Subject: Motor for long-endurance multirotors

Hello,

We supply propulsion sets to drone builders, who bolt them onto their own arms. For survey aircraft that stay up for an hour or more we need a flat brushless outrunner motor that turns a 30 to 32 inch propeller directly. We expect to sell 1,500 a year.

It runs on a 12-cell pack (48 V for ratings, 50.4 V full) through a 60 A sensorless controller, and should turn at 90 rpm/V. Hover takes 1.1 N m at about 1,900 rpm, and should draw no more than 300 W from the pack. It must also give 2.9 N m at 3,100 rpm for ten minutes and 3.4 N m at 2,900 rpm for three, on at most 1,500 W. Peak thrust is 91 N, pulling away from the arm. It always runs in its propeller's wash.

Every gram costs flight time: 320 g at most, with leads. Keep it within 120 mm across and 26 mm from arm to propeller.

The arm ends in a flat pad, 50 mm across, with four M4 screws on a 32 mm circle that reach 5 mm into the motor. Nothing that turns may touch the pad. The propeller sits on a 29 mm boss with a 10 mm centre bore. Some propellers use four M4 screws on 23 mm, 7 mm deep; others use four M3 on 20 mm, 4 mm deep, midway between the M4 positions. We need three leads with at least 80 mm free, coming out beside the pad and ready to solder.

The aircraft land on dry, dusty fields, so the bearings need some shelter. The winding must pass a 500 V insulation test.

We aim for a factory cost of about 120 euros, with tooling spread over three years. Processes and suppliers are your choice.

Regards,
Propulsion purchasing

## Design

## What the propeller asks for

- **Hover:** 1.1 N m × 199 rad/s = 219 W at the shaft. This fills most of the flight, so mass and hover loss come first.
- **Ten minutes:** 2.9 N m × 325 rad/s = 940 W.
- **Three minutes:** 3.4 N m × 304 rad/s = 1,030 W, so at most 470 W may be lost, controller included.
- **Thrust:** 91 N, pulling the rotor off the arm.
- **Current:** 90 rpm/V means 60 / (2π × 90) = 0.106 N m/A, so about 27 A at 2.9 N m and 32 A at 3.4 N m.

## A thin ring at the rim

Torque grows with the square of the core's diameter and with its height. I put core and magnets in a narrow ring at the rim, joined to a small hub by spokes.

| Choice | Alternative | Why it loses |
|---|---|---|
| Core 100 across, 5 high | 80 across | Needs 5 × (100/80)² = 7.8 mm of core: about 16 g more steel, and 25.8 of the 26 mm height |
| | 110 across | Saves about 6 g of core, but the spokes grow and the air gap is harder to hold |
| 36 teeth, 42 magnets | 24 and 28 | Each pole carries 1.5 times the flux, so the 36 g steel ring grows by about 18 g and the yoke by 10 g |
| Open spokes | Closed discs, about 2 mm thick | About 46 g more, so 328 g: over the limit, and the wash can't reach the coils |
| Separate shaft | Shaft and disc in one | The 107 mm blank grows by 7.2 mm, 180 g of aluminium turned to chips |
| Delta, 17 turns | Star, 10 thicker turns | One turn changes the speed by 10 %, instead of 6 % |

## Reaching 90 rpm/V in a small slot

Each phase has twelve coils in series. I estimate 27.6 µWb through a tooth. With 21 pole pairs and a winding factor of 0.933, 17 turns give 21 × 204 × 0.933 × 27.6 µWb = 0.110 V s, or 87 rpm/V. About 15° of controller timing should bring that to 90.

The wire is 0.7 mm copper, in layers of eight and nine turns. The coil is 7.6 mm long in 7.7 mm of room, and about 0.5 mm stays free between neighbours at the yoke, so a full third layer won't go in.

A phase takes about 5.3 m of wire: 0.0172 × 5.3 / 0.385 = 0.237 Ω, or 0.158 Ω between leads in delta. Copper loss at hover is then (1.1 / 0.106)² × 0.158 = 17 W cold.

The teeth are 3.3 mm wide: 27.6 / (3.3 × 5) = 1.7 T. The field alternates at 21 × 3,100 / 60 = 1,085 Hz at full load, so the sheets are only 0.2 mm thick. The magnets are 7 mm long over a 5 mm core, to gather flux from beyond its ends. The air gap is 0.4 mm.

## Carrying thrust through a 23 mm motor

Two 6803 bearings (17 × 26 × 5) sit in the base hub, 7.5 mm apart between centres. The full 26 mm of height would add only 3 mm to that, so I accept the short span and take out the play.

The end cap's four M2.5 screws clamp both inner rings and a spacer between cap and rotor hub. At 0.3 N m each gives 0.3 / (0.2 × 0.0025) = 600 N, so 2.4 kN in all.

A wave washer pushes the upper outer ring with 39 N. Slow retaining compound then locks that ring. A locked pair stays loaded up to about 2.8 times its preload, 110 N, which covers the 91 N.

Thrust runs from the disc's hub into four lugs on the shaft, through the cap screws and cap to the lower bearing, and onto a step in the base. The shaft's thinnest section in tension is its relief, 16.4 outside and 10 inside: 2,490 N / 133 mm² = 19 MPa. The cap is the tightest piece; I estimate that it yields at 3.4 kN.

The spokes carry torque, not thrust. At 3.4 N m each base spoke sees 23 N at the ring and about 10 MPa at its root. Their depth is there for stiffness.

## Two propeller patterns on one face

The M4 threads are in the disc and the M3 threads in the shaft's lugs. The shaft's head stands 0.05 mm above the boss. If it stood lower, M3 screws would draw the shaft up against the end cap.

## Making 1,500 a year

Casting tools would serve only 4,500 motors in three years, and every seat would still need turning. So base and disc come from bar. Laminations are different: 37,500 a year, each with about 1.4 m of edge, would be 52 km of laser cutting. They justify a die.

| Piece | Material | Process and what it asks |
|---|---|---|
| Base | 7075-T6 | Turned, milled, anodised; bearing and core seats in one chucking |
| Rotor disc | 7075-T6 | Turned, milled from both sides, anodised |
| Shaft | 7075-T6 | Turned, lugs milled, tapped |
| Spacer | 7075-T6 | Turned, notched |
| Rotor ring | S355 | Turned from tube, zinc plated, painted |
| End cap | Stainless 303 | Turned, drilled, countersunk |
| Lamination, 25 | NO20 electrical steel, 0.2 mm, listed as the nearest grade, M270-35A | Stamped, stacked in the die's choke, baked |
| Coils, 18 of each hand | Enamelled copper | Wound on the tooth, varnished |

Bearings, wave washer, screws, 42 arc magnets (N45UH, 180 °C), heat-shrink and resins are bought.

## Wires that stay clear of the rotor

Coils of both hands let each phase run as one unbroken wire. The 18 long links, six to a phase, are sleeved and lie in three lanes of epoxy on the yoke and base ring, at least 3 mm clear of the rotor spokes. The six ends pair up as three leads in a bed of resin inside the base ring. They leave 34 mm from the axis, outside the 25 mm radius of the pad.

## Assembly and service

1. Stack, bake and coat the core; wind, test at 500 V and varnish it.
2. Glue the core to the base; bed the links and leads.
3. Bond the shaft into the disc, press on the steel ring, glue in the magnets and balance.
4. Press in the lower bearing; add spacer and washer; slide in the upper bearing with slow compound.
5. Lower the rotor in a guided fixture, because the magnets pull hard. Fit the cap before the compound sets.

For service the cap comes off and the rotor draws out. Two notches in the spacer let a punch reach the inner rings. Both bearings' bonds must be broken.

## Check against the brief

| Target | Verdict |
|---|---|
| 120 mm across, 26 mm high | Met: 107 and 23 |
| 320 g with leads | Met: 282 g |
| 90 rpm/V | To be tested: 87 worked out, about 90 with timing |
| 60 A controller | Met by calculation: about 32 A at 3.4 N m |
| Hover within 300 W | To be tested: about 260 W estimated |
| 2.9 N m at 3,100 rpm, ten minutes | To be tested: wire estimated near 130 °C in the wash |
| 3.4 N m at 2,900 rpm, three minutes, 1,500 W | Not met yet: the wire may overheat the core coating. Power to be tested: about 1,490 W estimated, so almost no margin |
| 91 N thrust | To be tested: the bearings should stay loaded to about 110 N, but the cap's strength is only estimated |
| Pad and its screws | Met: the cap turns 0.5 mm below the face; 5.9 mm of full thread |
| Propeller face | Met: both patterns, 29 mm boss, 10 mm bore |
| Leads 80 mm free | Met: about 90, tinned |
| Dust | To be tested: shielded bearings, and a skirt round the upper one |
| 500 V | To be tested on every winding |
| 120 euros | Not costed: machining, bought parts, winding labour and tooling must be added up before release; billet parts without casting tools, the short disc blank and stamped sheets serve it |

I accept these trade-offs:
- Three minutes at 3.4 N m, which the 5 mm core doesn't meet yet, will be a hard limit, and neither rating will hold in still air.
- The leads are winding wire and run about 70 K warm at the peak, so they must be tied to the arm. Whether the builders' arms bear that heat is still to be asked.
- Coils and magnets are open to dust. That is the price of their cooling.

At 3.4 N m the wire may reach 200 °C or more, against 200 °C varnish and 180 °C core coating, and a winding that shorts in flight can bring the aircraft down on someone. Before release the 5 mm core must grow taller, within the 3 mm and 38 g that the brief still leaves, and take fewer and thicker turns, until the wire stays below 180 °C. The model still has the 5 mm core and its 17 turns.

design.py (build123d, millimetres) builds the pieces and their assembly, and ends with product, the parts list, where each made piece names the folder of its shop programs. Its other words: bodies: what moves as one, the first standing still; joins: how the copies of a body hold; joints: a tree, each at 0 in the pose drawn; flexible: thin and springy; cables: drawn only; order: each copy with the way it comes from, and how far; show: about six seconds of the product at work; stands: false if it is held, hung or bolted down; mounted: what a wall, door or bench holds; part_of: the larger machine; in_place: wound, tied or threaded where it sits; yearly: how many are made in a year; spec: the ratings, loads, sizes and flows of such a product; drives: what moves each axis; tools: tool points with their payload; tolerances: datums, sizes and fits that matter, by piece.

FILE: design.py
"""Flat outrunner motor for a multirotor: 107 x 23 mm, 36 teeth, 42 magnets, 90 rpm/V on 12 cells.

Round pieces are built about Z. In the base, disc and shaft, z is the depth from the mounting face toward the propeller.
"""

import math
from itertools import pairwise

from build123d import *


MOTOR_D = 107
MOTOR_H = 23
LEAD_IN = 0.3
EDGE_BREAK = 0.2

# Bearings: two 6803ZZ, back to back. The cap clamps both inner rings, and the lower outer ring takes the thrust against a step
BEARING_BORE = 17
BEARING_D = 26
BEARING_W = 5
LOWER_SEAT_D = BEARING_D - 0.01  # 26 M6: a light press, for the thin rings
UPPER_SEAT_D = BEARING_D + 0.02  # 26 G6: the ring slides until the wave washer has loaded the balls, and retaining compound then sets round it
INNER_RING_D = 19.9
SHIELD_BORE = 20.1
SHIELD_D = 23.6
SHIELD_RECESS = 0.3
SHIELD_CRIMP_W = 0.5
RING_FACE_D = 19.6  # cap, spacer and hub stay inside the inner ring's face
LOWER_BEARING_Z = 2
STEP_Z = LOWER_BEARING_Z + BEARING_W
STEP_D = 22
SPACER_L = 2.5
UPPER_BEARING_Z = STEP_Z + SPACER_L
SPACER_BORE = 17.1
SPACER_COLLAR_D = STEP_D - 0.6  # keeps the spacer near the axis until the shaft is in
SPACER_COLLAR_W = 1.3
PUNCH_NOTCHES = 2  # in the spacer's bore, through which a punch reaches the inner rings
PUNCH_NOTCH_D = 5
PUNCH_NOTCH_AT = 7.2

# Wave washer between the step and the upper outer ring: 39 N/mm, so 39 N of preload, which keeps the upper bearing loaded to 110 N of thrust
WAVE_D = 25.8
WAVE_BORE = 22.4
WAVE_T = 0.4
WAVES = 3
WAVE_FREE_H = 2.2
WAVE_H = 1.2  # as fitted
WAVE_BITE = 0.1  # drawn this far into the step and the ring, on which it presses
WAVE_Z = UPPER_BEARING_Z - WAVE_H

# Base
HUB_D = 30.4
HUB_END = UPPER_BEARING_Z + BEARING_W
FACE_D = 38  # flat mounting face
SLOPE_D = 66  # where the spokes' slope ends
BASE_RING_D = 79
BASE_RING_BORE = 75
BASE_RING_Z = 3.5
BASE_SPOKES = 4
BASE_SPOKE_W = 7
BASE_SPOKE_BACK = 8
BASE_ROOT_D, BASE_ROOT_BACK = 39, 9.8  # the spokes are deeper at their roots, for the mounting threads
BASE_WINDOW_R = 4.2
BASE_POCKET_W = 5
BASE_POCKET_FROM = 19
BASE_POCKET_TO = 38
BASE_POCKET_FLOOR = 7
BASE_POCKET_R = 1
MOUNT_PCD = 32  # airframe face: 4 x M4 on 32
MOUNT_THREAD = 7.3  # to the tap's tip: 5.9 of full thread, and the airframe's screws go in 5
MOUNT_DRILL = 8.4  # to the drill's shoulder
MOUNT_MOUTH = 4.4
DRILL_POINT = 140
M4, M4_CORE = 4, 3.3
M3, M3_CORE = 3, 2.5

# Stator core: sheets of self-bonding strip, which the die stacks in its choke and an oven bonds; the stack is then coated with epoxy
TEETH = 36
SHEETS = 25
SHEET_T = 0.2
CORE_H = SHEETS * SHEET_T
CORE_Z = 6.5
CORE_D = 100
CORE_BORE = 78
CORE_SEAT_D = CORE_BORE - 0.08  # glue line
YOKE_D = 82
TOOTH_W = 3.3
TIP_W = 6.6
TIP_UNDER = 49.1
SLOT_R = 0.25
KEY_D = 2.4  # round key in the bore
KEY_H = 0.5
KEY_AT = CORE_BORE / 2 - KEY_H + KEY_D / 2
KEYWAY_D = KEY_D + 0.2
TOOTH_PITCH = 360 / TEETH
FIRST_TOOTH = TOOTH_PITCH / 2  # a slot faces each spoke
KEY_ANGLE = 180 / BASE_SPOKES  # at the root of a tooth, midway between two spokes
EPOXY_T = 0.2  # on both ends of the stack and in its slots; the tooth faces stay bare
EPOXY_BORE = BASE_RING_D + 0.2  # the bore, and the land that sits on the base's shoulder, are masked

# Coils: two layers of 220 C enamelled wire, wound on the coated tooth and bonded by 200 C varnish; the tip keeps them on
# 17 turns and 12 coils a phase give about 90 rpm/V in delta
COPPER_D = 0.7
WIRE_D = 0.74  # over the enamel
INNER_TURNS = 8  # spread over the length of the outer layer
OUTER_TURNS = 9
TURN_PITCH = 0.78  # outer layer
INNER_PITCH = TURN_PITCH * (OUTER_TURNS - 1 / 4) / (INNER_TURNS - 1 / 4)
LAYER_STEP = 0.75
COIL_FROM = 41.6  # radius of the first turn
COIL_SIDE = TOOTH_W / 2 + EPOXY_T + WIRE_D / 2  # inner layer
COIL_R = 1.1
COIL_END = CORE_H / 2 + COIL_R  # the wire bends only once it has passed the tooth's edge
TAIL_H = 2  # both ends lie next to the yoke and point to the rotor side
COIL_Z = CORE_Z + CORE_H / 2
WINDING = "AabBCcaABbcC" * 3  # lower case: a reverse coil, wound the other way round its tooth; every coil begins with its inner layer
PHASE_FIRST = {"A": 7, "B": 3, "C": 5}  # the tooth at which each phase begins
DELTA = {-1: "BC", 0: "AB", 1: "CA"}  # each lead takes the start of one phase and the end of another

# The long links between the coils of a phase lie flat on the back of the yoke and base ring, each phase in its own lane of a bed of epoxy
# Long links and phase ends are sleeved in polyimide; all are pulled down tight, bend no tighter than on the tooth, and stay 3 clear of the spokes
SLEEVED_D = 0.9
BED_Z = CORE_Z + CORE_H
BED_TOP = BED_Z + 0.6
LANE_Z = BED_Z + EPOXY_T + SLEEVED_D / 2 + 0.05  # over a film of the bed's epoxy
LANE_PITCH = 1
LANES = {phase: BASE_RING_BORE / 2 + (k + 0.5) * LANE_PITCH for k, phase in enumerate(PHASE_FIRST)}  # radii
LANE_FROM = 9  # degrees from the coil's end, by which a link is down in its lane
LANE_RUN_IN = 3  # degrees
WIRE_RISE = 1
WIRE_STEP = 0.8
# A run rises from the coil and bends toward the control points of its way: radius, degrees from the coil's end, z
ENTRY_WAYS = {"A": [(41.6, -0.1, 13.2), (38.5, 0.3, 14.6)], "B": [(41.6, 0.4, 12.4), (39.5, 0.5, 14.8)], "C": [(41.5, 1.1, 13), (39.4, 0.7, 13.3)]}
EXIT_WAYS = {"A": [(41.8, 0.6, 18.7), (36.6, 4, 10.8)], "B": [(41.6, 0, 16.2), (39.3, 4.1, 13.2)], "C": [(41.2, -0.4, 13.3), (41.9, 4.4, 15.9)]}
PAIR_WAYS = {  # to the next tooth, from a coil and from a reverse coil
    1: [(41.6, -0.7, 14.3), (41.6, 8.6, 13.8), (40.8, 11.5, 13.9)],
    -1: [(41.1, 0.8, 14.2), (38.3, 1, 11.6), (42, 7.9, 14.2)],
}
# From each phase's first and last coil over the lanes and the lead anchor to the leads; degrees from the leads
START_WAYS = {
    "A": [(41.8, 32, 16.8), (27.1, 29.3, 19.8), (46.5, 25.4, 1.9), (30.8, 19.9, 7.2), (32.8, 0.7, 16.7)],
    "B": [(41.6, -5.8, 17.7), (34.4, -12.9, 10.6), (33.1, -5.4, 12.8)],
    "C": [(41.8, 7.8, 14.5), (38.5, 12.8, 13.6), (33.4, 5.6, 12.9)],
}
FINISH_WAYS = {
    "A": [(41.4, 23.1, 17.3), (27.5, 20, 13.8), (45.2, 8.6, 3.8), (35.3, 3.7, 18.2)],
    "B": [(40.9, -15.7, 19.2), (28, -9.3, 12), (42.6, -11.7, 0.5), (34.3, -1.4, 22.3)],
    "C": [(41, -3.4, 15.6), (39.9, 3.8, 13.2), (34.9, -2.9, 13.2)],
}

# Rotor ring and magnets
RING_BORE = 104.2
RING_Z = 5.5
RING_H = 10
MAGNETS = 42
AIR_GAP = 0.4
MAGNET_W = 6
MAGNET_L = 7
MAGNET_BORE = CORE_D + 2 * AIR_GAP
MAGNET_D = RING_BORE - 0.06  # glue line

# Rotor disc
RIM_Z = RING_Z + RING_H
RIM_END = 18.8
SPIGOT_D = RING_BORE + 0.08  # press fit in the ring, both turned to IT7
MAGNET_SEAT_Z = RING_Z + MAGNET_L
FINGER_H = 2  # fingers of the spigot space the magnets
MAGNET_SLOT_W = MAGNET_W + 0.1
NOTCH_FLOOR = 18
NOTCH_ROOT_D = 104.4
NOTCH_R = 3
NOTCH_FROM, NOTCH_TO = 3.6, 12.6  # degrees to each side of a window's middle, to the centres of the ends
ROTOR_SPOKES = 8
SPOKE_ROOT_D = 40
SPOKE_ROOT_W = 5.5
SPOKE_TIP_D = 100
SPOKE_TIP_W = 3.8
SPOKE_ROOT_R = 7
SPOKE_TIP_R = 3.2
SPOKE_ROOT_Z = 18.8  # inner face, which slopes between two diameters
SPOKE_SLOPE_FROM, SPOKE_SLOPE_TO = 46, 97
SPOKE_TIP_Z = 17
DISH_Z = 22.5  # outer face, flat over the spoke roots and sloping between two diameters
DISH_FROM, DISH_TO = 52, 105
SPOKE_POCKET_W = 3.1
SPOKE_POCKET_FROM = 20.4
SPOKE_POCKET_TO = 28
SPOKE_POCKET_FLOOR = 20
SPOKE_POCKET_R = 0.5
SKIRT_D = 36.6  # the skirt shrouds the upper bearing
SKIRT_BORE = 32.6
SKIRT_Z = MAGNET_SEAT_Z - FINGER_H
SKIRT_ROOT_R = 1.5
SKIRT_EDGE = 0.5  # chamfer inside
SKIRT_EDGE_R = 1
HUB_SHOULDER_Z = HUB_END
HUB_UNDER_Z = HUB_SHOULDER_Z + 0.5

# Propeller face: boss 29, centre bore 10, 4 x M4 on 23 in the disc and 4 x M3 on 20 in the shaft
BOSS_D = 29
HEAD_PROUD = 0.05  # the shaft's head is never below the boss, so that the propeller's M3 screws can't draw the shaft against the end cap
BOSS_Z = MOTOR_H - HEAD_PROUD
PROP_BORE = 10
PROP_BORE_DEPTH = 11
PROP_M4_PCD = 23  # tapped through the hub, 8 thick: the propeller's M4 screws go in 7, its M3 screws 4
PROP_M3_PCD = 20

# Shaft: four lugs lie in four recesses of the disc
LUGS = 4
LUG_W = 6
LUG_H = 4.5
LUG_Z = MOTOR_H - LUG_H
LUG_ROOT_R = 2.2
LUG_PLAY = 0.1  # the seat centres the shaft; the lugs take thrust and stop it turning
JOURNAL_D = BEARING_BORE
HUB_BORE = 17.2  # the journal passes freely
HUB_SEAT_D = HUB_BORE - 0.02  # close fit, bonded with retaining compound, which leaves the hub free of hoop stress
RECESS_D = 17.4  # between the lugs
RELIEF_D = 16.4
RELIEF_W = 1.2
SHAFT_BORE = 7.5

# End cap
CENTRE_HOLE = 4
CAP_T = 1.5
CAP_Z = LOWER_BEARING_Z - CAP_T  # the cap turns this far below the mounting face
CAP_PILOT_D = BEARING_BORE - 0.06
CAP_PILOT_H = 0.9
CAP_BOSS_D = SHAFT_BORE - 0.3  # reaches into the shaft's bore, and stiffens the cap against the screws
CAP_H = 5
CLAMP_GAP = 0.4  # the pilot stays clear of the shaft with the narrowest bearings, so the screws, at 0.3 N m, clamp the inner rings with 2.4 kN
SHAFT_Z = LOWER_BEARING_Z + CAP_PILOT_H + CLAMP_GAP
CAP_SCREWS = 4
CAP_PCD = 12
SCREW_D, SCREW_CORE, SCREW_CLEAR = 2.5, 2.05, 2.7  # ISO 10642 M2.5 x 8
SCREW_L = 8
SCREW_HEAD_D = 5.6
SCREW_KEY, SCREW_SOCKET = 1.5, 1.1
CAP_THREAD = 7.2  # to the tap's tip: 6.3 of full thread, and the screws go in 5.2
CAP_DRILL = 8

# Leads: each is two ends of the winding in one silicone sleeve; they rise from a bed of adhesive inside the base ring, midway between two spokes
LEAD_D = 2.4
LEAD_PITCH = 2.45
LEAD_ANGLE = 45
LEAD_ROOT = 34  # radius at which they rise
LEAD_START_Z = 10
LEAD_BEND_R = 8.5
LEAD_BEND = 45
SLEEVE_BORE = LEAD_PITCH  # shrunk down on the leads
SLEEVE_WALL = 0.4
ANCHOR_Z = 6.5
# The anchor: degrees from the leads, how far it stands off the ring, half its height
ANCHOR_ROWS = [(-31, 1.2, 2), (-25, 1.6, 3.2), (-18, 2.4, 3.8), (-12, 4.8, 4.4), (-6, 6.6, 4.8), (0, 7, 5), (6, 6.8, 5), (12, 5, 4.6), (18, 3.6, 4), (25, 3.2, 3.6), (31, 1.6, 2)]
# How the bundle lies beyond the sleeve: x, y, z in the product, and its twist
LEAD_RUN = [(33.5, -12, 24.2, 5), (42, -19, 20, 30), (50, -24, 17.5, 60), (56.5, -27.5, 15.2, 90), (66, -32, 11, 115), (77, -36, 7.4, 140), (91, -40, 4.2, 170)]
TINNED_D, TINNED_L = 2 * COPPER_D, 5  # both ends stripped and soldered together
DAB_D, DAB_H, DAB_AT = 3, 0.8, 33.5  # balance compound, on the spoke where the rotor is light

ROTOR_POSE = 38.6


def polar(r, degrees):
    return r * math.cos(math.radians(degrees)), r * math.sin(math.radians(degrees))


def drill_point(d):
    return d / 2 / math.tan(math.radians(DRILL_POINT / 2))


def base_profile():
    """Half section of the turned base, as (radius, z)."""
    lower, upper, c = LOWER_SEAT_D / 2, UPPER_SEAT_D / 2, LEAD_IN
    return [
        (lower, c), (lower + c, 0), (FACE_D / 2, 0), (SLOPE_D / 2, BASE_RING_Z),
        (BASE_RING_D / 2 - c, BASE_RING_Z), (BASE_RING_D / 2, BASE_RING_Z + c), (BASE_RING_D / 2, CORE_Z),
        (CORE_SEAT_D / 2, CORE_Z), (CORE_SEAT_D / 2, BED_Z - c), (CORE_SEAT_D / 2 - c, BED_Z),
        (BASE_RING_BORE / 2, BED_Z), (BASE_RING_BORE / 2, BASE_SPOKE_BACK),
        (HUB_D / 2, BASE_SPOKE_BACK), (HUB_D / 2, HUB_END - c), (HUB_D / 2 - c, HUB_END),
        (upper + c, HUB_END), (upper, HUB_END - c), (upper, WAVE_Z),
        (STEP_D / 2, WAVE_Z), (STEP_D / 2, STEP_Z), (lower, STEP_Z),
    ]


def mount_hole_profile():
    """Half section of a mounting hole: mouth, thread, core and drill point."""
    mouth, thread, core = MOUNT_MOUTH / 2, M4 / 2, M4_CORE / 2
    return [(0, 0), (mouth, 0), (thread, mouth - thread), (thread, MOUNT_THREAD), (core, MOUNT_THREAD), (core, MOUNT_DRILL), (0, MOUNT_DRILL + drill_point(M4_CORE))]


def base_window():
    """The opening between the base spokes on +X and +Y."""
    with BuildSketch() as window:
        Circle(BASE_RING_BORE / 2)
        Circle(HUB_D / 2, mode=Mode.SUBTRACT)
        with Locations((BASE_SPOKE_W / 2, BASE_SPOKE_W / 2)):
            Rectangle(MOTOR_D, MOTOR_D, align=Align.MIN, mode=Mode.INTERSECT)
        fillet(window.vertices(), BASE_WINDOW_R)
    return window.sketch


def spoke_pocket(start, end, width, floor, r):
    """The room of a pocket along +X, from z = 0 to its rounded floor."""
    with BuildPart() as pocket:
        with BuildSketch():
            with Locations(((start + end) / 2, 0)):
                SlotOverall(end - start, width)
        extrude(amount=floor)
        fillet(pocket.faces().sort_by(Axis.Z)[-1].edges(), r)
    return pocket.part


def mount_hole():
    with BuildPart() as hole:
        with BuildSketch(Plane.XZ):
            Polygon(*mount_hole_profile(), align=None)
        revolve(axis=Axis.Z)
    return hole.part


def make_base():
    window, hole = base_window(), mount_hole()
    pocket = spoke_pocket(BASE_POCKET_FROM, BASE_POCKET_TO, BASE_POCKET_W, BASE_POCKET_FLOOR, BASE_POCKET_R)
    with BuildPart() as base:
        with BuildSketch(Plane.XZ):
            Polygon(*base_profile(), align=None)
        revolve(axis=Axis.Z)
        with BuildSketch():
            with PolarLocations(0, BASE_SPOKES):
                add(window)
        extrude(amount=BASE_SPOKE_BACK, mode=Mode.SUBTRACT)
        with BuildSketch(Plane.XY.offset(BASE_SPOKE_BACK)):
            Circle(BASE_ROOT_D / 2)
            Circle(HUB_D / 2, mode=Mode.SUBTRACT)
            with PolarLocations(0, BASE_SPOKES):
                add(window, mode=Mode.SUBTRACT)
        extrude(amount=BASE_ROOT_BACK - BASE_SPOKE_BACK)
        with PolarLocations(0, BASE_SPOKES):
            add(pocket, mode=Mode.SUBTRACT)
        with PolarLocations(MOUNT_PCD / 2, BASE_SPOKES):
            add(hole, mode=Mode.SUBTRACT)
        with BuildSketch(Plane.XY.offset(CORE_Z)):
            with Locations(polar(KEY_AT, KEY_ANGLE)):
                Circle(KEYWAY_D / 2)
        extrude(amount=CORE_H, mode=Mode.SUBTRACT)
    return base.part


def stator_slot():
    """The slot on +X, between two teeth, open to the outside."""
    with BuildSketch() as slot:
        Polygon((0, 0), polar(CORE_D / 2 + 1, -FIRST_TOOTH), polar(CORE_D / 2 + 1, FIRST_TOOTH), align=None)
        Circle(YOKE_D / 2, mode=Mode.SUBTRACT)
        with PolarLocations(TIP_UNDER, 2, -FIRST_TOOTH, 2 * TOOTH_PITCH):
            Rectangle(CORE_D / 2, TOOTH_W, align=(Align.MAX, Align.CENTER), mode=Mode.SUBTRACT)
            Rectangle(TIP_W, TIP_W, align=(Align.MIN, Align.CENTER), mode=Mode.SUBTRACT)
        fillet([v for v in slot.vertices() if v.X < CORE_D / 2], SLOT_R)
    return slot.sketch


def core_outline():
    slot = stator_slot()
    with BuildSketch() as outline:
        Circle(CORE_D / 2)
        Circle(CORE_BORE / 2, mode=Mode.SUBTRACT)
        with Locations(polar(KEY_AT, KEY_ANGLE)):
            Circle(KEY_D / 2)
        with PolarLocations(0, TEETH):
            add(slot, mode=Mode.SUBTRACT)
    return outline.sketch


def make_lamination():
    outline = core_outline()
    with BuildPart() as lamination:
        extrude(outline, amount=SHEET_T)
    return lamination.part


def coated_tooth():
    """The outside of the epoxy on the tooth on +X, about the middle of the stack."""
    half = CORE_H / 2 + EPOXY_T
    with BuildPart() as tooth:
        with BuildSketch(Plane.YZ.offset(TIP_UNDER)):
            RectangleRounded(TOOTH_W + 2 * EPOXY_T, 2 * half, EPOXY_T)
        extrude(amount=YOKE_D / 2 - EPOXY_T - TIP_UNDER)
        with BuildSketch():
            with Locations((TIP_UNDER - EPOXY_T, 0)):
                Rectangle(TIP_W, TIP_W + 2 * EPOXY_T, align=(Align.MIN, Align.CENTER))
            Circle(CORE_D / 2 - EPOXY_T / 2, mode=Mode.INTERSECT)
        extrude(amount=half, both=True)
    return tooth.part


def make_core_insulation():
    """The epoxy on the bonded stack, about the stack's middle."""
    tooth, outline = coated_tooth(), core_outline()
    with BuildPart() as epoxy:
        with BuildSketch():
            Circle(YOKE_D / 2 + EPOXY_T)
            Circle(EPOXY_BORE / 2, mode=Mode.SUBTRACT)
        extrude(amount=CORE_H / 2 + EPOXY_T, both=True)
        with PolarLocations(0, TEETH, FIRST_TOOTH):
            add(tooth)
        extrude(outline, amount=CORE_H / 2, both=True, mode=Mode.SUBTRACT)
    return epoxy.part


def coil_sides():
    """The wire's straights as (from, to, radius of the bend after), X along the tooth.

    It runs out in the first layer and back in the second, and moves on by a quarter pitch in each bend.
    """
    corners = [(COIL_SIDE, TAIL_H, 0)]
    for turn in range(INNER_TURNS + OUTER_TURNS):
        lift = LAYER_STEP * (turn >= INNER_TURNS)
        side, end = COIL_SIDE + lift, COIL_END + lift
        next_side = COIL_SIDE + LAYER_STEP * (turn + 1 >= INNER_TURNS)
        corners += [(y, z, COIL_R + lift) for y, z in ((side, -end), (-side, -end), (-side, end), (next_side, end))]
    corners[-2:] = [(-COIL_SIDE - LAYER_STEP, TAIL_H, 0)]
    sides = []
    for k, (a, b) in enumerate(pairwise(corners)):
        x = min(k * INNER_PITCH, (len(corners) - 2 - k) * TURN_PITCH) / 4
        start, end = Vector(x, *a[:2]), Vector(x, *b[:2])
        way = (end - start).normalized()
        sides.append((start + way * a[2], end - way * b[2], b[2]))
    return sides


def make_coil():
    sides = coil_sides()
    with BuildPart() as coil:
        with BuildLine() as wire:
            straights = [Line(start, end) for start, end, _ in sides]
            for before, after, (_, _, r) in zip(straights, straights[1:], sides):
                step = (after @ 0 - before @ 1).X
                reach = math.sqrt(2 * r * r + step * step / 2) - r  # two arcs that meet smoothly
                middle = (before @ 1 + after @ 0 + (before % 1 - after % 0) * reach) / 2
                TangentArc(before @ 1, middle, tangent=before % 1)
                TangentArc(after @ 0, middle, tangent=-(after % 0))
        with BuildSketch(Plane(straights[0] @ 0, z_dir=straights[0] % 0)):
            Circle(WIRE_D / 2)
        sweep(path=wire.wire())
    return coil.part


def make_reverse_coil():
    """Wound the other way round its tooth."""
    coil = make_coil()
    with BuildPart() as reverse:
        mirror(coil, about=Plane.XZ)
    return reverse.part


def make_link_bed():
    """The bead of epoxy in which the three lanes of links lie, about the motor's axis."""
    inside, coat = BASE_RING_BORE / 2, EPOXY_BORE / 2
    outside = inside + len(LANES) * LANE_PITCH
    with BuildPart() as bed:
        with BuildSketch(Plane.XZ):
            Polygon((inside, BED_Z), (coat, BED_Z), (coat, BED_Z + EPOXY_T), (outside, BED_Z + EPOXY_T), (outside, BED_TOP), (inside, BED_TOP), align=None)
            with Locations([(r, LANE_Z) for r in LANES.values()]):
                Circle(SLEEVED_D / 2, mode=Mode.SUBTRACT)
        revolve(axis=Axis.Z)
    return bed.part


def ring_profile():
    inside, outside, c = RING_BORE / 2, MOTOR_D / 2, EDGE_BREAK
    return [(inside + c, 0), (outside - LEAD_IN, 0), (outside, LEAD_IN), (outside, RING_H - c), (outside - c, RING_H), (inside + LEAD_IN, RING_H), (inside, RING_H - LEAD_IN), (inside, c)]


def make_rotor_ring():
    with BuildPart() as ring:
        with BuildSketch(Plane.XZ):
            Polygon(*ring_profile(), align=None)
        revolve(axis=Axis.Z)
    return ring.part


def make_magnet():
    """An arc segment with parallel sides, about the motor's axis."""
    with BuildPart() as magnet:
        with BuildSketch():
            Circle(MAGNET_D / 2)
            Circle(MAGNET_BORE / 2, mode=Mode.SUBTRACT)
            Rectangle(MOTOR_D, MAGNET_W, align=(Align.MIN, Align.CENTER), mode=Mode.INTERSECT)
        extrude(amount=MAGNET_L)
        fillet(magnet.edges().filter_by(Axis.Z), EDGE_BREAK)
    return magnet.part


def disc_profile():
    """Half section of the turned disc, as (radius, z)."""
    bore, c, e = HUB_BORE / 2, LEAD_IN, SKIRT_EDGE
    return [
        (bore, HUB_SHOULDER_Z + EDGE_BREAK), (bore + EDGE_BREAK, HUB_SHOULDER_Z), (RING_FACE_D / 2, HUB_SHOULDER_Z), (RING_FACE_D / 2, HUB_UNDER_Z),
        (SKIRT_BORE / 2, HUB_UNDER_Z), (SKIRT_BORE / 2, SKIRT_Z + e), (SKIRT_BORE / 2 + e, SKIRT_Z), (SKIRT_D / 2, SKIRT_Z),
        (SKIRT_D / 2, SPOKE_ROOT_Z), (SPOKE_SLOPE_FROM / 2, SPOKE_ROOT_Z), (SPOKE_SLOPE_TO / 2, SPOKE_TIP_Z), (MAGNET_BORE / 2, SPOKE_TIP_Z),
        (MAGNET_BORE / 2, SKIRT_Z), (SPIGOT_D / 2 - c, SKIRT_Z), (SPIGOT_D / 2, SKIRT_Z + 2 * c), (SPIGOT_D / 2, RIM_Z),
        (MOTOR_D / 2, RIM_Z), (MOTOR_D / 2, RIM_END - EDGE_BREAK), (MOTOR_D / 2 - EDGE_BREAK, RIM_END), (DISH_TO / 2, RIM_END),
        (DISH_FROM / 2, DISH_Z), (BOSS_D / 2, DISH_Z), (BOSS_D / 2, BOSS_Z - EDGE_BREAK), (BOSS_D / 2 - EDGE_BREAK, BOSS_Z), (bore + c, BOSS_Z), (bore, BOSS_Z - c),
    ]


def disc_window():
    """The opening between the rotor spoke on +X and the next."""
    with BuildSketch() as window:
        Circle(SPOKE_TIP_D / 2)
        Circle(SPOKE_ROOT_D / 2, mode=Mode.SUBTRACT)
        Polygon((0, 0), (MOTOR_D, 0), polar(MOTOR_D, 360 / ROTOR_SPOKES), align=None, mode=Mode.INTERSECT)
        taper = (SPOKE_ROOT_W - SPOKE_TIP_W) / (SPOKE_TIP_D - SPOKE_ROOT_D)
        near, far = (SPOKE_ROOT_W - taper * (d - SPOKE_ROOT_D) for d in (0, MOTOR_D))
        with PolarLocations(0, ROTOR_SPOKES):
            Polygon((0, -near / 2), (MOTOR_D / 2, -far / 2), (MOTOR_D / 2, far / 2), (0, near / 2), align=None, mode=Mode.SUBTRACT)
        fillet(window.vertices().sort_by_distance((0, 0, 0))[:2], SPOKE_ROOT_R)
        fillet(window.vertices().sort_by_distance((0, 0, 0))[-2:], SPOKE_TIP_R)
    return window.sketch


def notch_angles():
    """Where each notch in the rim begins: two between each pair of spokes."""
    middles = [(k + 0.5) * 360 / ROTOR_SPOKES for k in range(ROTOR_SPOKES)]
    return [middle + offset for middle in middles for offset in (-NOTCH_TO, NOTCH_FROM)]


def lug_outline(play=0.0):
    """The recess in the disc; less play, the shaft's head."""
    with BuildSketch() as head:
        Circle(RECESS_D / 2 - play)
        with PolarLocations(PROP_M3_PCD / 4, LUGS):
            SlotCenterToCenter(PROP_M3_PCD / 2, LUG_W - 2 * play)
        fillet([v for v in head.vertices() if math.hypot(v.X, v.Y) < PROP_M3_PCD / 2], LUG_ROOT_R + play)
    return head.sketch


def make_rotor_disc():
    window, recess = disc_window(), lug_outline()
    pocket = spoke_pocket(SPOKE_POCKET_FROM, SPOKE_POCKET_TO, SPOKE_POCKET_W, SPOKE_POCKET_FLOOR, SPOKE_POCKET_R)
    with BuildPart() as disc:
        with BuildSketch(Plane.XZ) as section:
            Polygon(*disc_profile(), align=None)
            fillet(section.vertices().sort_by_distance((SKIRT_D / 2, SPOKE_ROOT_Z, 0))[0], SKIRT_ROOT_R)
            fillet(section.vertices().sort_by_distance((SKIRT_D / 2, SKIRT_Z, 0))[0], SKIRT_EDGE_R)
        revolve(axis=Axis.Z)
        with BuildSketch():
            with PolarLocations(0, ROTOR_SPOKES):
                add(window)
        extrude(amount=MOTOR_H, mode=Mode.SUBTRACT)
        with PolarLocations(0, ROTOR_SPOKES):
            add(pocket, mode=Mode.SUBTRACT)
        with BuildSketch():
            with PolarLocations(RING_BORE / 2, MAGNETS):
                Rectangle(MAGNET_SLOT_W, MAGNET_SLOT_W)
        extrude(amount=MAGNET_SEAT_Z, mode=Mode.SUBTRACT)
        with BuildSketch(Plane.XY.offset(RIM_Z)):
            for angle in notch_angles():
                SlotArc(CenterArc((0, 0), NOTCH_ROOT_D / 2 + NOTCH_R, angle, NOTCH_TO - NOTCH_FROM, mode=Mode.PRIVATE), 2 * NOTCH_R)
        extrude(amount=NOTCH_FLOOR - RIM_Z, mode=Mode.SUBTRACT)
        with BuildSketch(Plane.XY.offset(LUG_Z)):
            add(recess)
        extrude(amount=LUG_H, mode=Mode.SUBTRACT)
        with BuildSketch():
            with PolarLocations(PROP_M4_PCD / 2, LUGS, 180 / LUGS):
                Circle(M4 / 2)
        extrude(amount=MOTOR_H, mode=Mode.SUBTRACT)
    return disc.part


def shaft_profile():
    """Half section of the turned shaft, as (radius, z)."""
    r, seat, c, head, floor = JOURNAL_D / 2, HUB_SEAT_D / 2, LEAD_IN, BOSS_D / 2 - 1, MOTOR_H - PROP_BORE_DEPTH
    return [
        (SHAFT_BORE / 2, SHAFT_Z), (r - c, SHAFT_Z), (r, SHAFT_Z + c), (r, HUB_SHOULDER_Z), (seat, HUB_SHOULDER_Z + c),
        (seat, LUG_Z - RELIEF_W), (RELIEF_D / 2, LUG_Z - RELIEF_W), (RELIEF_D / 2, LUG_Z), (head, LUG_Z), (head, MOTOR_H),
        (PROP_BORE / 2 + c, MOTOR_H), (PROP_BORE / 2, MOTOR_H - c), (PROP_BORE / 2, floor), (SHAFT_BORE / 2, floor),
    ]


def make_shaft():
    head = lug_outline(LUG_PLAY)
    with BuildPart() as shaft:
        with BuildSketch(Plane.XZ):
            Polygon(*shaft_profile(), align=None)
        revolve(axis=Axis.Z)
        with BuildSketch(Plane.XY.offset(LUG_Z)):
            Circle(BOSS_D / 2)
            add(head, mode=Mode.SUBTRACT)
            with PolarLocations(PROP_M3_PCD / 2, LUGS):
                Circle(M3 / 2)
        extrude(amount=LUG_H, mode=Mode.SUBTRACT)
        for d, depth in ((SCREW_D, CAP_THREAD), (SCREW_CORE, CAP_DRILL)):
            with BuildSketch(Plane.XY.offset(SHAFT_Z)):
                with PolarLocations(CAP_PCD / 2, CAP_SCREWS):
                    Circle(d / 2)
            extrude(amount=depth, mode=Mode.SUBTRACT)
    return shaft.part


def cap_profile():
    hole, r, pilot, boss, top, c = CENTRE_HOLE / 2, RING_FACE_D / 2, CAP_PILOT_D / 2, CAP_BOSS_D / 2, CAP_T + CAP_PILOT_H, LEAD_IN
    return [
        (hole, 0), (r - EDGE_BREAK, 0), (r, EDGE_BREAK), (r, CAP_T), (pilot, CAP_T), (pilot, top - c), (pilot - c, top),
        (boss, top), (boss, CAP_H - c), (boss - c, CAP_H), (hole, CAP_H),
    ]


def make_end_cap():
    with BuildPart() as cap:
        with BuildSketch(Plane.XZ):
            Polygon(*cap_profile(), align=None)
        revolve(axis=Axis.Z)
        with Locations(Plane.XY.reverse()):
            with PolarLocations(CAP_PCD / 2, CAP_SCREWS):
                CounterSinkHole(SCREW_CLEAR / 2, SCREW_HEAD_D / 2, counter_sink_angle=90)
    return cap.part


def spacer_profile():
    bore, face, collar, c = SPACER_BORE / 2, RING_FACE_D / 2, SPACER_COLLAR_D / 2, EDGE_BREAK
    step = (SPACER_L - SPACER_COLLAR_W) / 2
    side = [(bore, c), (bore + c, 0), (face, 0), (face + step, step), (collar, step)]
    return side + [(r, SPACER_L - z) for r, z in reversed(side)]


def make_spacer():
    with BuildPart() as spacer:
        with BuildSketch(Plane.XZ):
            Polygon(*spacer_profile(), align=None)
        revolve(axis=Axis.Z)
        with BuildSketch():
            with PolarLocations(PUNCH_NOTCH_AT, PUNCH_NOTCHES):
                Circle(PUNCH_NOTCH_D / 2)
        extrude(amount=SPACER_L, mode=Mode.SUBTRACT)
    return spacer.part


def make_wave_washer():
    """As fitted, on a seat at z = 0."""
    r, rise, steps = (WAVE_D + WAVE_BORE) / 4, (WAVE_H - WAVE_T) / 2 + WAVE_BITE, 8
    with BuildPart() as washer:
        for half_wave in range(2 * WAVES):
            for k in range(half_wave * steps, (half_wave + 1) * steps + 1):
                with BuildSketch(Plane.XZ.rotated((0, 0, k * 180 / WAVES / steps))):
                    with Locations((r, WAVE_H / 2 - rise * math.cos(k * math.pi / steps))):
                        Rectangle((WAVE_D - WAVE_BORE) / 2, WAVE_T)
            loft()
    return washer.part


def make_bearing_inner_ring():
    with BuildPart() as ring:
        with BuildSketch():
            Circle(INNER_RING_D / 2)
            Circle(BEARING_BORE / 2, mode=Mode.SUBTRACT)
        extrude(amount=BEARING_W)
    return ring.part


def make_bearing_outer_ring():
    """With its balls and shields."""
    with BuildPart() as ring:
        with BuildSketch():
            Circle(BEARING_D / 2)
            Circle(SHIELD_BORE / 2, mode=Mode.SUBTRACT)
        extrude(amount=BEARING_W)
        with BuildSketch(Plane.XY, Plane.XY.offset(BEARING_W - SHIELD_RECESS)):
            Circle(SHIELD_D / 2)
        extrude(amount=SHIELD_RECESS, mode=Mode.SUBTRACT)
        with BuildSketch(Plane.XY.offset(SHIELD_RECESS), Plane.XY.offset(BEARING_W - 2 * SHIELD_RECESS)):
            Circle(SHIELD_D / 2)
            Circle(SHIELD_D / 2 - SHIELD_CRIMP_W, mode=Mode.SUBTRACT)
        extrude(amount=SHIELD_RECESS, mode=Mode.SUBTRACT)
    return ring.part


def make_cap_screw():
    r, head_h = SCREW_D / 2, (SCREW_HEAD_D - SCREW_D) / 2
    with BuildPart() as screw:
        with BuildSketch(Plane.XZ):
            Polygon((0, 0), (0, -SCREW_L), (0.8 * r, -SCREW_L), (r, 0.2 * r - SCREW_L), (r, -head_h), (SCREW_HEAD_D / 2, 0), align=None)
        revolve(axis=Axis.Z)
        with BuildSketch():
            RegularPolygon(SCREW_KEY / 2, 6, major_radius=False)
        extrude(amount=-SCREW_SOCKET, mode=Mode.SUBTRACT)
    return screw.part


def make_lead_sleeve():
    """Heat-shrink over the three leads, as it sets: X outward, and z as in the base."""
    with BuildPart() as sleeve:
        with BuildLine(Plane.XZ) as spine:
            rise = Line((0, LEAD_START_Z), (0, 0))
            JernArc(rise @ 1, rise % 1, LEAD_BEND_R, LEAD_BEND)
        with BuildSketch(Plane.XY.offset(LEAD_START_Z)):
            SlotCenterToCenter(2 * LEAD_PITCH, SLEEVE_BORE + 2 * SLEEVE_WALL, rotation=90)
            SlotCenterToCenter(2 * LEAD_PITCH, SLEEVE_BORE, rotation=90, mode=Mode.SUBTRACT)
        sweep(path=spine.wire())
    return sleeve.part


def make_lead_anchor():
    """The bed of adhesive, about the motor's axis, with the leads on +X."""
    with BuildPart() as anchor:
        for angle, stand, half in ANCHOR_ROWS:
            with BuildSketch(Plane.XZ.rotated((0, 0, angle))):
                with Locations((BASE_RING_BORE / 2 - stand / 3, ANCHOR_Z)):
                    Ellipse(stand * 2 / 3, half)
        loft()
        Cylinder(BASE_RING_BORE / 2, 2 * MOTOR_H, mode=Mode.INTERSECT)
        with BuildSketch():
            with Locations((LEAD_ROOT, 0)):
                SlotCenterToCenter(2 * LEAD_PITCH, SLEEVE_BORE + 2 * SLEEVE_WALL, rotation=90)
        extrude(amount=MOTOR_H, mode=Mode.SUBTRACT)
    return anchor.part


def make_balance_compound():
    with BuildPart() as dab:
        Cylinder(DAB_D / 2, DAB_H, align=(Align.CENTER, Align.CENTER, Align.MIN))
        fillet(dab.edges().sort_by(Axis.Z)[-1], DAB_H * 0.9)
    return dab.part


STATOR = Pos(0, 0, MOTOR_D / 2) * Rot(-90, 0, 0)
ROTOR = STATOR * Rot(0, 0, ROTOR_POSE)
LEADS = STATOR * Rot(0, 0, LEAD_ANGLE)
COILS = [STATOR * Rot(0, 0, FIRST_TOOTH + k * TOOTH_PITCH) * Pos(COIL_FROM, 0, COIL_Z) for k in range(TEETH)]
POLES = [ROTOR * Rot(0, 0, k * 360 / MAGNETS) * Pos(0, 0, RING_Z) for k in range(MAGNETS)]
RISE = Vector(0, 0, WIRE_RISE)
DISH = math.degrees(math.atan2(SPOKE_ROOT_Z - SPOKE_TIP_Z, (SPOKE_SLOPE_TO - SPOKE_SLOPE_FROM) / 2))
DAB = ROTOR * Rot(0, 0, 360 / ROTOR_SPOKES) * Pos(SPOKE_SLOPE_TO / 2, 0, SPOKE_TIP_Z) * Rot(0, 180 + DISH, 0) * Pos(SPOKE_SLOPE_TO / 2 - DAB_AT, 0, 0)


def station(place, point, way):
    """A point of a cable on the stator, with its direction there."""
    at = (place * Pos(point)).position
    return ["stator", tuple(at), tuple(((place * Pos(Vector(point) + Vector(way))).position - at).normalized())]


def hand(tooth):
    return 1 if WINDING[tooth].isupper() else -1


def coil_end(tooth, entering):
    """Where the phase's wire enters a coil's inner layer or leaves its outer one, as in the base."""
    side = COIL_SIDE if entering else -COIL_SIDE - LAYER_STEP
    return Vector(COIL_FROM, hand(tooth) * side, COIL_Z + TAIL_H).rotate(Axis.Z, FIRST_TOOTH + tooth * TOOTH_PITCH)


def phase_teeth(phase):
    round_once = [(PHASE_FIRST[phase] + k) % TEETH for k in range(TEETH)]
    return [tooth for tooth in round_once if WINDING[tooth].upper() == phase]


def angle_of(point):
    return math.degrees(math.atan2(point.Y, point.X))


def controls(way, angle, sense=1):
    return [(*polar(r, angle + sense * degrees), z) for r, degrees, z in way]


def wire_run(*points):
    """The stations of a run of wire on the curve with these control points."""
    curve = Bezier(*points)
    steps = math.ceil(curve.length / WIRE_STEP)
    return [station(STATOR, curve @ (k / steps), curve % (k / steps)) for k in range(steps + 1)]


def arch(start, way, angle, end):
    """A run between two upright ends; the degrees of its way count from angle."""
    return wire_run(start, start + RISE, *controls(way, angle), end + RISE, end)


def pair_link(tooth):
    """The wire from a coil to the one of the other hand on the next tooth."""
    start = coil_end(tooth, False)
    return arch(start, PAIR_WAYS[hand(tooth)], angle_of(start), coil_end(tooth + 1, True))


def long_link(phase, tooth, next_tooth):
    """The sleeved wire from one pair of coils down into its lane, along it, and up to the phase's next pair."""
    start, end, r = coil_end(tooth, False), coil_end(next_tooth, True), LANES[phase]
    run_in = [(r, LANE_FROM - LANE_RUN_IN, LANE_Z), (r, LANE_FROM, LANE_Z)]
    first, span = angle_of(start) + LANE_FROM, (angle_of(end) - angle_of(start)) % 360 - 2 * LANE_FROM
    steps = math.ceil(span / LANE_RUN_IN)
    return [
        *wire_run(start, start + RISE, *controls(EXIT_WAYS[phase] + run_in, angle_of(start))),
        *[station(STATOR, (*polar(r, angle), LANE_Z), (*polar(1, angle + 90), 0)) for angle in (first + span * k / steps for k in range(1, steps))],
        *wire_run(*controls(ENTRY_WAYS[phase] + run_in, angle_of(end), -1)[::-1], end + RISE, end),
    ]


def phase_ends(k):
    """The two ends of the winding that go side by side into lead k."""
    begins, ends = DELTA[k]
    inner, outer = (Vector(LEAD_ROOT + side * SLEEVED_D / 2, k * LEAD_PITCH, LEAD_START_Z).rotate(Axis.Z, LEAD_ANGLE) for side in (-1, 1))
    return [
        arch(coil_end(phase_teeth(begins)[0], True), START_WAYS[begins], LEAD_ANGLE, inner),
        arch(coil_end(phase_teeth(ends)[-1], False), FINISH_WAYS[ends], LEAD_ANGLE, outer),
    ]


def tinned_end(k):
    *_, before, last = (Vector(point[1]) for point in lead(k))
    return [["stator", tuple(last)], ["stator", tuple(last + (last - before).normalized() * TINNED_L)]]


def lead(k):
    """Lead k (-1, 0 or 1) from the anchor, through the sleeve, to its tip."""
    y = k * LEAD_PITCH
    way = [station(LEADS, (LEAD_ROOT, y, z), (0, 0, -1)) for z in (LEAD_START_Z, 0)]
    c, s = polar(1, LEAD_BEND)
    way.append(station(LEADS, (LEAD_ROOT + LEAD_BEND_R * (1 - c), y, -LEAD_BEND_R * s), (s, 0, -c)))
    across = Vector(station(LEADS, (0, 0, 0), (0, 1, 0))[2])
    run = [Vector(row[:3]) for row in LEAD_RUN]
    for before, at, after, row in zip([run[0], *run], run, [*run[1:], run[-1]], LEAD_RUN):
        along = (after - before).normalized()
        across = (across - along * across.dot(along)).normalized()
        way.append(["stator", tuple(at + across.rotate(Axis((0, 0, 0), along), row[3]) * y)])
    return way

if __name__ == "__main__":
    lamination, coil, reverse_coil, magnet, screw = make_lamination(), make_coil(), make_reverse_coil(), make_magnet(), make_cap_screw()
    inner_ring, outer_ring = make_bearing_inner_ring(), make_bearing_outer_ring()
    assembly = Compound(children=[
        STATOR * make_base(),  # Base-1
        *[STATOR * Pos(0, 0, CORE_Z + k * SHEET_T) * lamination for k in range(SHEETS)],  # Lamination
        STATOR * Pos(0, 0, COIL_Z) * make_core_insulation(),  # Core insulation-1
        *[place * coil for place, letter in zip(COILS, WINDING) if letter.isupper()],  # Coil
        *[place * reverse_coil for place, letter in zip(COILS, WINDING) if letter.islower()],  # Reverse coil
        STATOR * make_link_bed(),  # Link bed-1
        LEADS * make_lead_anchor(),  # Lead anchor-1
        LEADS * Pos(LEAD_ROOT, 0, 0) * make_lead_sleeve(),  # Lead sleeve-1
        *[STATOR * Pos(0, 0, z) * outer_ring for z in (LOWER_BEARING_Z, UPPER_BEARING_Z)],  # Bearing outer ring
        STATOR * Pos(0, 0, WAVE_Z) * make_wave_washer(),  # Wave washer-1
        *[ROTOR * Pos(0, 0, z) * inner_ring for z in (LOWER_BEARING_Z, UPPER_BEARING_Z)],  # Bearing inner ring
        ROTOR * Pos(0, 0, STEP_Z) * make_spacer(),  # Spacer-1
        ROTOR * make_rotor_disc(),  # Rotor disc-1
        ROTOR * make_shaft(),  # Shaft-1
        ROTOR * Pos(0, 0, RING_Z) * make_rotor_ring(),  # Rotor ring-1
        *[place * magnet for place in POLES[0::2]],  # North magnet
        *[place * magnet for place in POLES[1::2]],  # South magnet
        DAB * make_balance_compound(),  # Balance compound-1
        ROTOR * Pos(0, 0, CAP_Z) * make_end_cap(),  # End cap-1
        *[ROTOR * Rot(0, 0, k * 360 / CAP_SCREWS) * Pos(CAP_PCD / 2, 0, CAP_Z) * Rot(180, 0, 0) * screw for k in range(CAP_SCREWS)],  # Cap screw
    ])


def copies(name, count):
    return [f"{name}-{k + 1}" for k in range(count)]


ENAMEL = "#d2583a enamel"
ALL_MAGNETS = copies("North magnet", MAGNETS // 2) + copies("South magnet", MAGNETS // 2)
ALL_COILS = copies("Coil", TEETH // 2) + copies("Reverse coil", TEETH // 2)
FRONT, BACK = [0, -1, 0], [0, 1, 0]

product = {
    "name": "Flat outrunner drone motor, 107 mm, 36N42P, 90 rpm/V",
    "yearly": 1500,
    "pieces": {
        "Base": {"folder": "base", "material": "aluminium 7075-T6", "finish": "black anodised"},
        "Lamination": {"folder": "lamination", "material": "electrical steel M270-35A", "finish": "steel"},
        # A coil is flexible only while it is wound: varnish then bonds it to its tooth
        "Coil": {"folder": "coil", "material": "copper", "finish": ENAMEL, "flexible": True},
        "Reverse coil": {"folder": "reverse_coil", "material": "copper", "finish": ENAMEL, "flexible": True},
        "Rotor disc": {"folder": "rotor_disc", "material": "aluminium 7075-T6", "finish": "black anodised"},
        "Rotor ring": {"folder": "rotor_ring", "material": "structural steel S355", "finish": "#38383a paint"},
        "Shaft": {"folder": "shaft", "material": "aluminium 7075-T6", "finish": "aluminium"},
        "Spacer": {"folder": "spacer", "material": "aluminium 7075-T6", "finish": "aluminium"},
        "End cap": {"folder": "end_cap", "material": "stainless steel 303", "finish": "stainless steel"},
        "Bearing outer ring": {"bought": "BEARING 6803"},
        "Bearing inner ring": {"bought": "BEARING 6803"},
        "Cap screw": {"bought": "ISO10642 M2.5x8", "finish": "stainless steel"},
        "Wave washer": {"bought": f"wave spring washer {WAVE_BORE} x {WAVE_D} x {WAVE_T} for a 26 bearing bore, {WAVES} waves, {WAVE_FREE_H} free, 39 N at {WAVE_H}",
                        "material": "spring steel", "finish": "steel", "grams": 0.4, "flexible": True},
        "North magnet": {"bought": "arc magnet N45UH 6 x 7 x 1.7, north inward, nickel plated, 180 C", "material": "neodymium", "finish": "nickel", "grams": 0.53},
        "South magnet": {"bought": "arc magnet N45UH 6 x 7 x 1.7, south inward, nickel plated, 180 C", "material": "neodymium", "finish": "nickel", "grams": 0.53},
        "Lead sleeve": {"bought": "FKM heat-shrink tube 9.5 mm 2:1, 200 C, 17 long", "material": "rubber", "finish": "black rubber", "grams": 0.2},
        "Core insulation": {"bought": "green epoxy resin powder for slot insulation, 180 C, fused on the hot stack", "material": "resin", "finish": "#3c7040 paint", "grams": 2.3},
        "Link bed": {"bought": "black epoxy potting resin for windings, 180 C", "material": "resin", "finish": "black plastic", "grams": 0.3},
        "Lead anchor": {"bought": "black epoxy potting resin, 180 C", "material": "resin", "finish": "black plastic", "grams": 1.2},
        "Balance compound": {"bought": "filled epoxy resin for balancing", "material": "resin", "finish": "dark grey plastic", "grams": 0.01},
    },
    "bodies": {
        "stator": ["Base-1"],
        "rotor": ["Rotor disc-1", "Rotor ring-1", "Shaft-1", "Spacer-1", "End cap-1", "Balance compound-1", *ALL_MAGNETS, *copies("Bearing inner ring", 2), *copies("Cap screw", CAP_SCREWS)],
    },
    # Glue is 180 C epoxy, on the shaft and the upper bearing 180 C retaining compound, and on the coils their varnish
    # The lower bearing and the rotor ring also get retaining compound, and the cap screws threadlocker; only the press fits are listed
    "joins": [
        *[[*pair, "glue"] for pair in pairwise(copies("Lamination", SHEETS))],
        *[[sheet, seat, "glue"] for sheet in copies("Lamination", SHEETS) for seat in ("Base-1", "Core insulation-1")],
        *[[name, "Core insulation-1", "glue"] for name in ALL_COILS],
        *[["Link bed-1", seat, "glue"] for seat in ("Base-1", "Core insulation-1")],
        ["Bearing outer ring-1", "Base-1", "press"],
        ["Bearing outer ring-2", "Base-1", "glue"],
        ["Lead anchor-1", "Base-1", "glue"],
        ["Lead sleeve-1", "Lead anchor-1", "glue"],
        ["Shaft-1", "Rotor disc-1", "glue"],
        ["Rotor ring-1", "Rotor disc-1", "press"],
        *[[name, seat, "glue"] for name in ALL_MAGNETS for seat in ("Rotor ring-1", "Rotor disc-1")],
        ["Balance compound-1", "Rotor disc-1", "glue"],
    ],
    "joints": [{"name": "rotor", "type": "hinge", "on": "stator", "moves": "rotor", "at": [0, COIL_Z, MOTOR_D / 2], "axis": BACK}],
    # Direct drive at 48 V: 4,320 rpm unloaded; 2.9 N m at 3,100 rpm for ten minutes, on 26 A from the pack; 3.4 N m at 2,900 rpm for three, on 31 A.
    # Both hold only in the wash of a 30 to 32 inch propeller, in which the motor's surface stays at 93 C at 2.9 N m; it hovers at 1.1 N m, with 20 W lost in the copper.
    "drives": [{"joint": "rotor", "by": ["Coil-1", "North magnet-1"], "rated": 2.9, "peak": 3.4, "speed": 4320 * 6, "brake": False}],
    "tools": [{"on": "Rotor disc-1", "at": [0, MOTOR_H, MOTOR_D / 2], "payload_kg": 9.3}],
    # One rail: 44.4 V (50.4 V at most), 32 A at the peak, from a 12-cell pack through a separate 60 A sensorless controller, which also stops the motor.
    # Its three outputs are soldered to the tinned leads; it limits the current and cuts it at a stall. There is no brake, encoder, sensor, fan or board.
    # Each lead feeds one corner of a delta, each side of which is twelve coils in series: 158 milliohms between leads.
    # The leads are the winding's own enamelled ends, 100 long: each loses 4.5 W at the peak and runs about 70 K warm in the wash. They are tied to the aircraft's arm.
    "cables": [
        *[{"d": LEAD_D, "finish": "black rubber", "through": lead(k)} for k in DELTA],
        *[{"d": TINNED_D, "finish": "tin", "through": tinned_end(k)} for k in DELTA],
        *[{"d": SLEEVED_D, "finish": "black plastic", "through": way} for k in DELTA for way in phase_ends(k)],  # brushed over with the anchor's adhesive
        *[{"d": SLEEVED_D, "finish": "#a8641c plastic", "through": long_link(phase, *pair)} for phase in LANES for pair in list(pairwise(phase_teeth(phase)))[0::2]],
        *[{"d": WIRE_D, "finish": ENAMEL, "through": pair_link(tooth)} for phase in LANES for tooth in phase_teeth(phase)[1:-1:2]],
    ],
    "order": [
        {"put": ["Base-1"]},
        {"group": "wound core", "steps": [
            {"put": ["Lamination-1"]},
            *[{"put": [sheet], "from": BACK, "travel": 5} for sheet in copies("Lamination", SHEETS)[1:]],  # in the die's choke, stroke by stroke
            {"put": ["Core insulation-1"], "in_place": "poured"},
            {"put": ALL_COILS, "in_place": "wound"},  # phase by phase, threading the sleeves on; then tested at 500 V and varnished
        ]},
        {"put": ["@wound core"], "from": BACK, "travel": 15},
        {"put": ["Link bed-1"], "in_place": "poured"},  # a comb presses the links into their lanes until it has cured
        {"put": ["Lead sleeve-1"], "from": FRONT, "travel": 15},
        {"put": ["Lead anchor-1"], "in_place": "poured"},
        {"group": "bell", "steps": [
            {"put": ["Rotor disc-1"]},
            {"put": ["Shaft-1"], "from": BACK, "travel": 25},
            {"put": ["Rotor ring-1"], "from": FRONT, "travel": 15},
            {"put": ALL_MAGNETS, "from": FRONT, "travel": 12},
            {"put": ["Balance compound-1"], "in_place": "poured"},
        ]},
        {"put": ["Bearing outer ring-1", "Bearing inner ring-1"], "from": FRONT, "travel": 10},
        {"put": ["Spacer-1"], "from": BACK, "travel": 10},
        {"put": ["Wave washer-1"], "from": BACK, "travel": 10},
        {"put": ["Bearing outer ring-2", "Bearing inner ring-2"], "from": BACK, "travel": 10},  # its slow compound sets only after the cap is tight
        {"put": ["@bell"], "from": BACK, "travel": 25},
        {"put": ["End cap-1"], "from": FRONT, "travel": 8},
        {"put": copies("Cap screw", CAP_SCREWS), "from": FRONT, "travel": 12},
    ],
    "show": [{"move": {"rotor": 90}, "seconds": 1.5}, {"move": {"rotor": 1080}, "seconds": 4.5, "steady": True}],
    "stands": False,
    "mounted": ["Base-1"],
    "part_of": "multirotor drone",
    "tolerances": {
        "Base": {"features": [
            {"at": [LOWER_SEAT_D / 2, 0, LOWER_BEARING_Z + BEARING_W / 2], "size": [-0.007, 0.006]},  # 26 M6
            {"at": [UPPER_SEAT_D / 2, 0, UPPER_BEARING_Z + BEARING_W / 2], "size": [-0.013, 0]},  # 26 G6
        ]},
        "Shaft": {"datums": [[JOURNAL_D / 2, 0, STEP_Z], [PROP_M3_PCD / 2 + M3_CORE, 0, LUG_Z]], "features": [
            {"at": [JOURNAL_D / 2, 0, STEP_Z], "size": "h6"},
            {"at": [(PROP_BORE + JOURNAL_D) / 4, 0, MOTOR_H], "place": HEAD_PROUD / 2},
        ]},
        "Rotor disc": {"datums": [[PROP_M3_PCD / 2, 0, LUG_Z], [SPIGOT_D / 2, 0, RIM_Z - 1]], "features": [
            {"at": [SPIGOT_D / 2, 0, RIM_Z - 1], "size": "js7"},
            {"at": [*polar(PROP_M4_PCD / 2, 90 / LUGS), BOSS_Z], "place": HEAD_PROUD / 2},
        ]},
        "Rotor ring": {"features": [{"at": [RING_BORE / 2, 0, RING_H / 2], "size": "JS7"}]},
    },
    "spec": {
        "size": [MOTOR_D, None, MOTOR_D], "grams": 282, "volts": 48, "watts": 1500,
        "mates": [["Base-1", "PCD 32"], ["Base-1", "M4"], ["Rotor disc-1", "PCD 23"], ["Rotor disc-1", "M4"], ["Shaft-1", "PCD 20"], ["Shaft-1", "M3"]],
        "loads": [{"on": "Rotor disc-1", "newtons": 91, "way": BACK, "at": [0, MOTOR_H, MOTOR_D / 2]}, {"joint": "rotor", "newton_metres": 3.4}],
    },
}
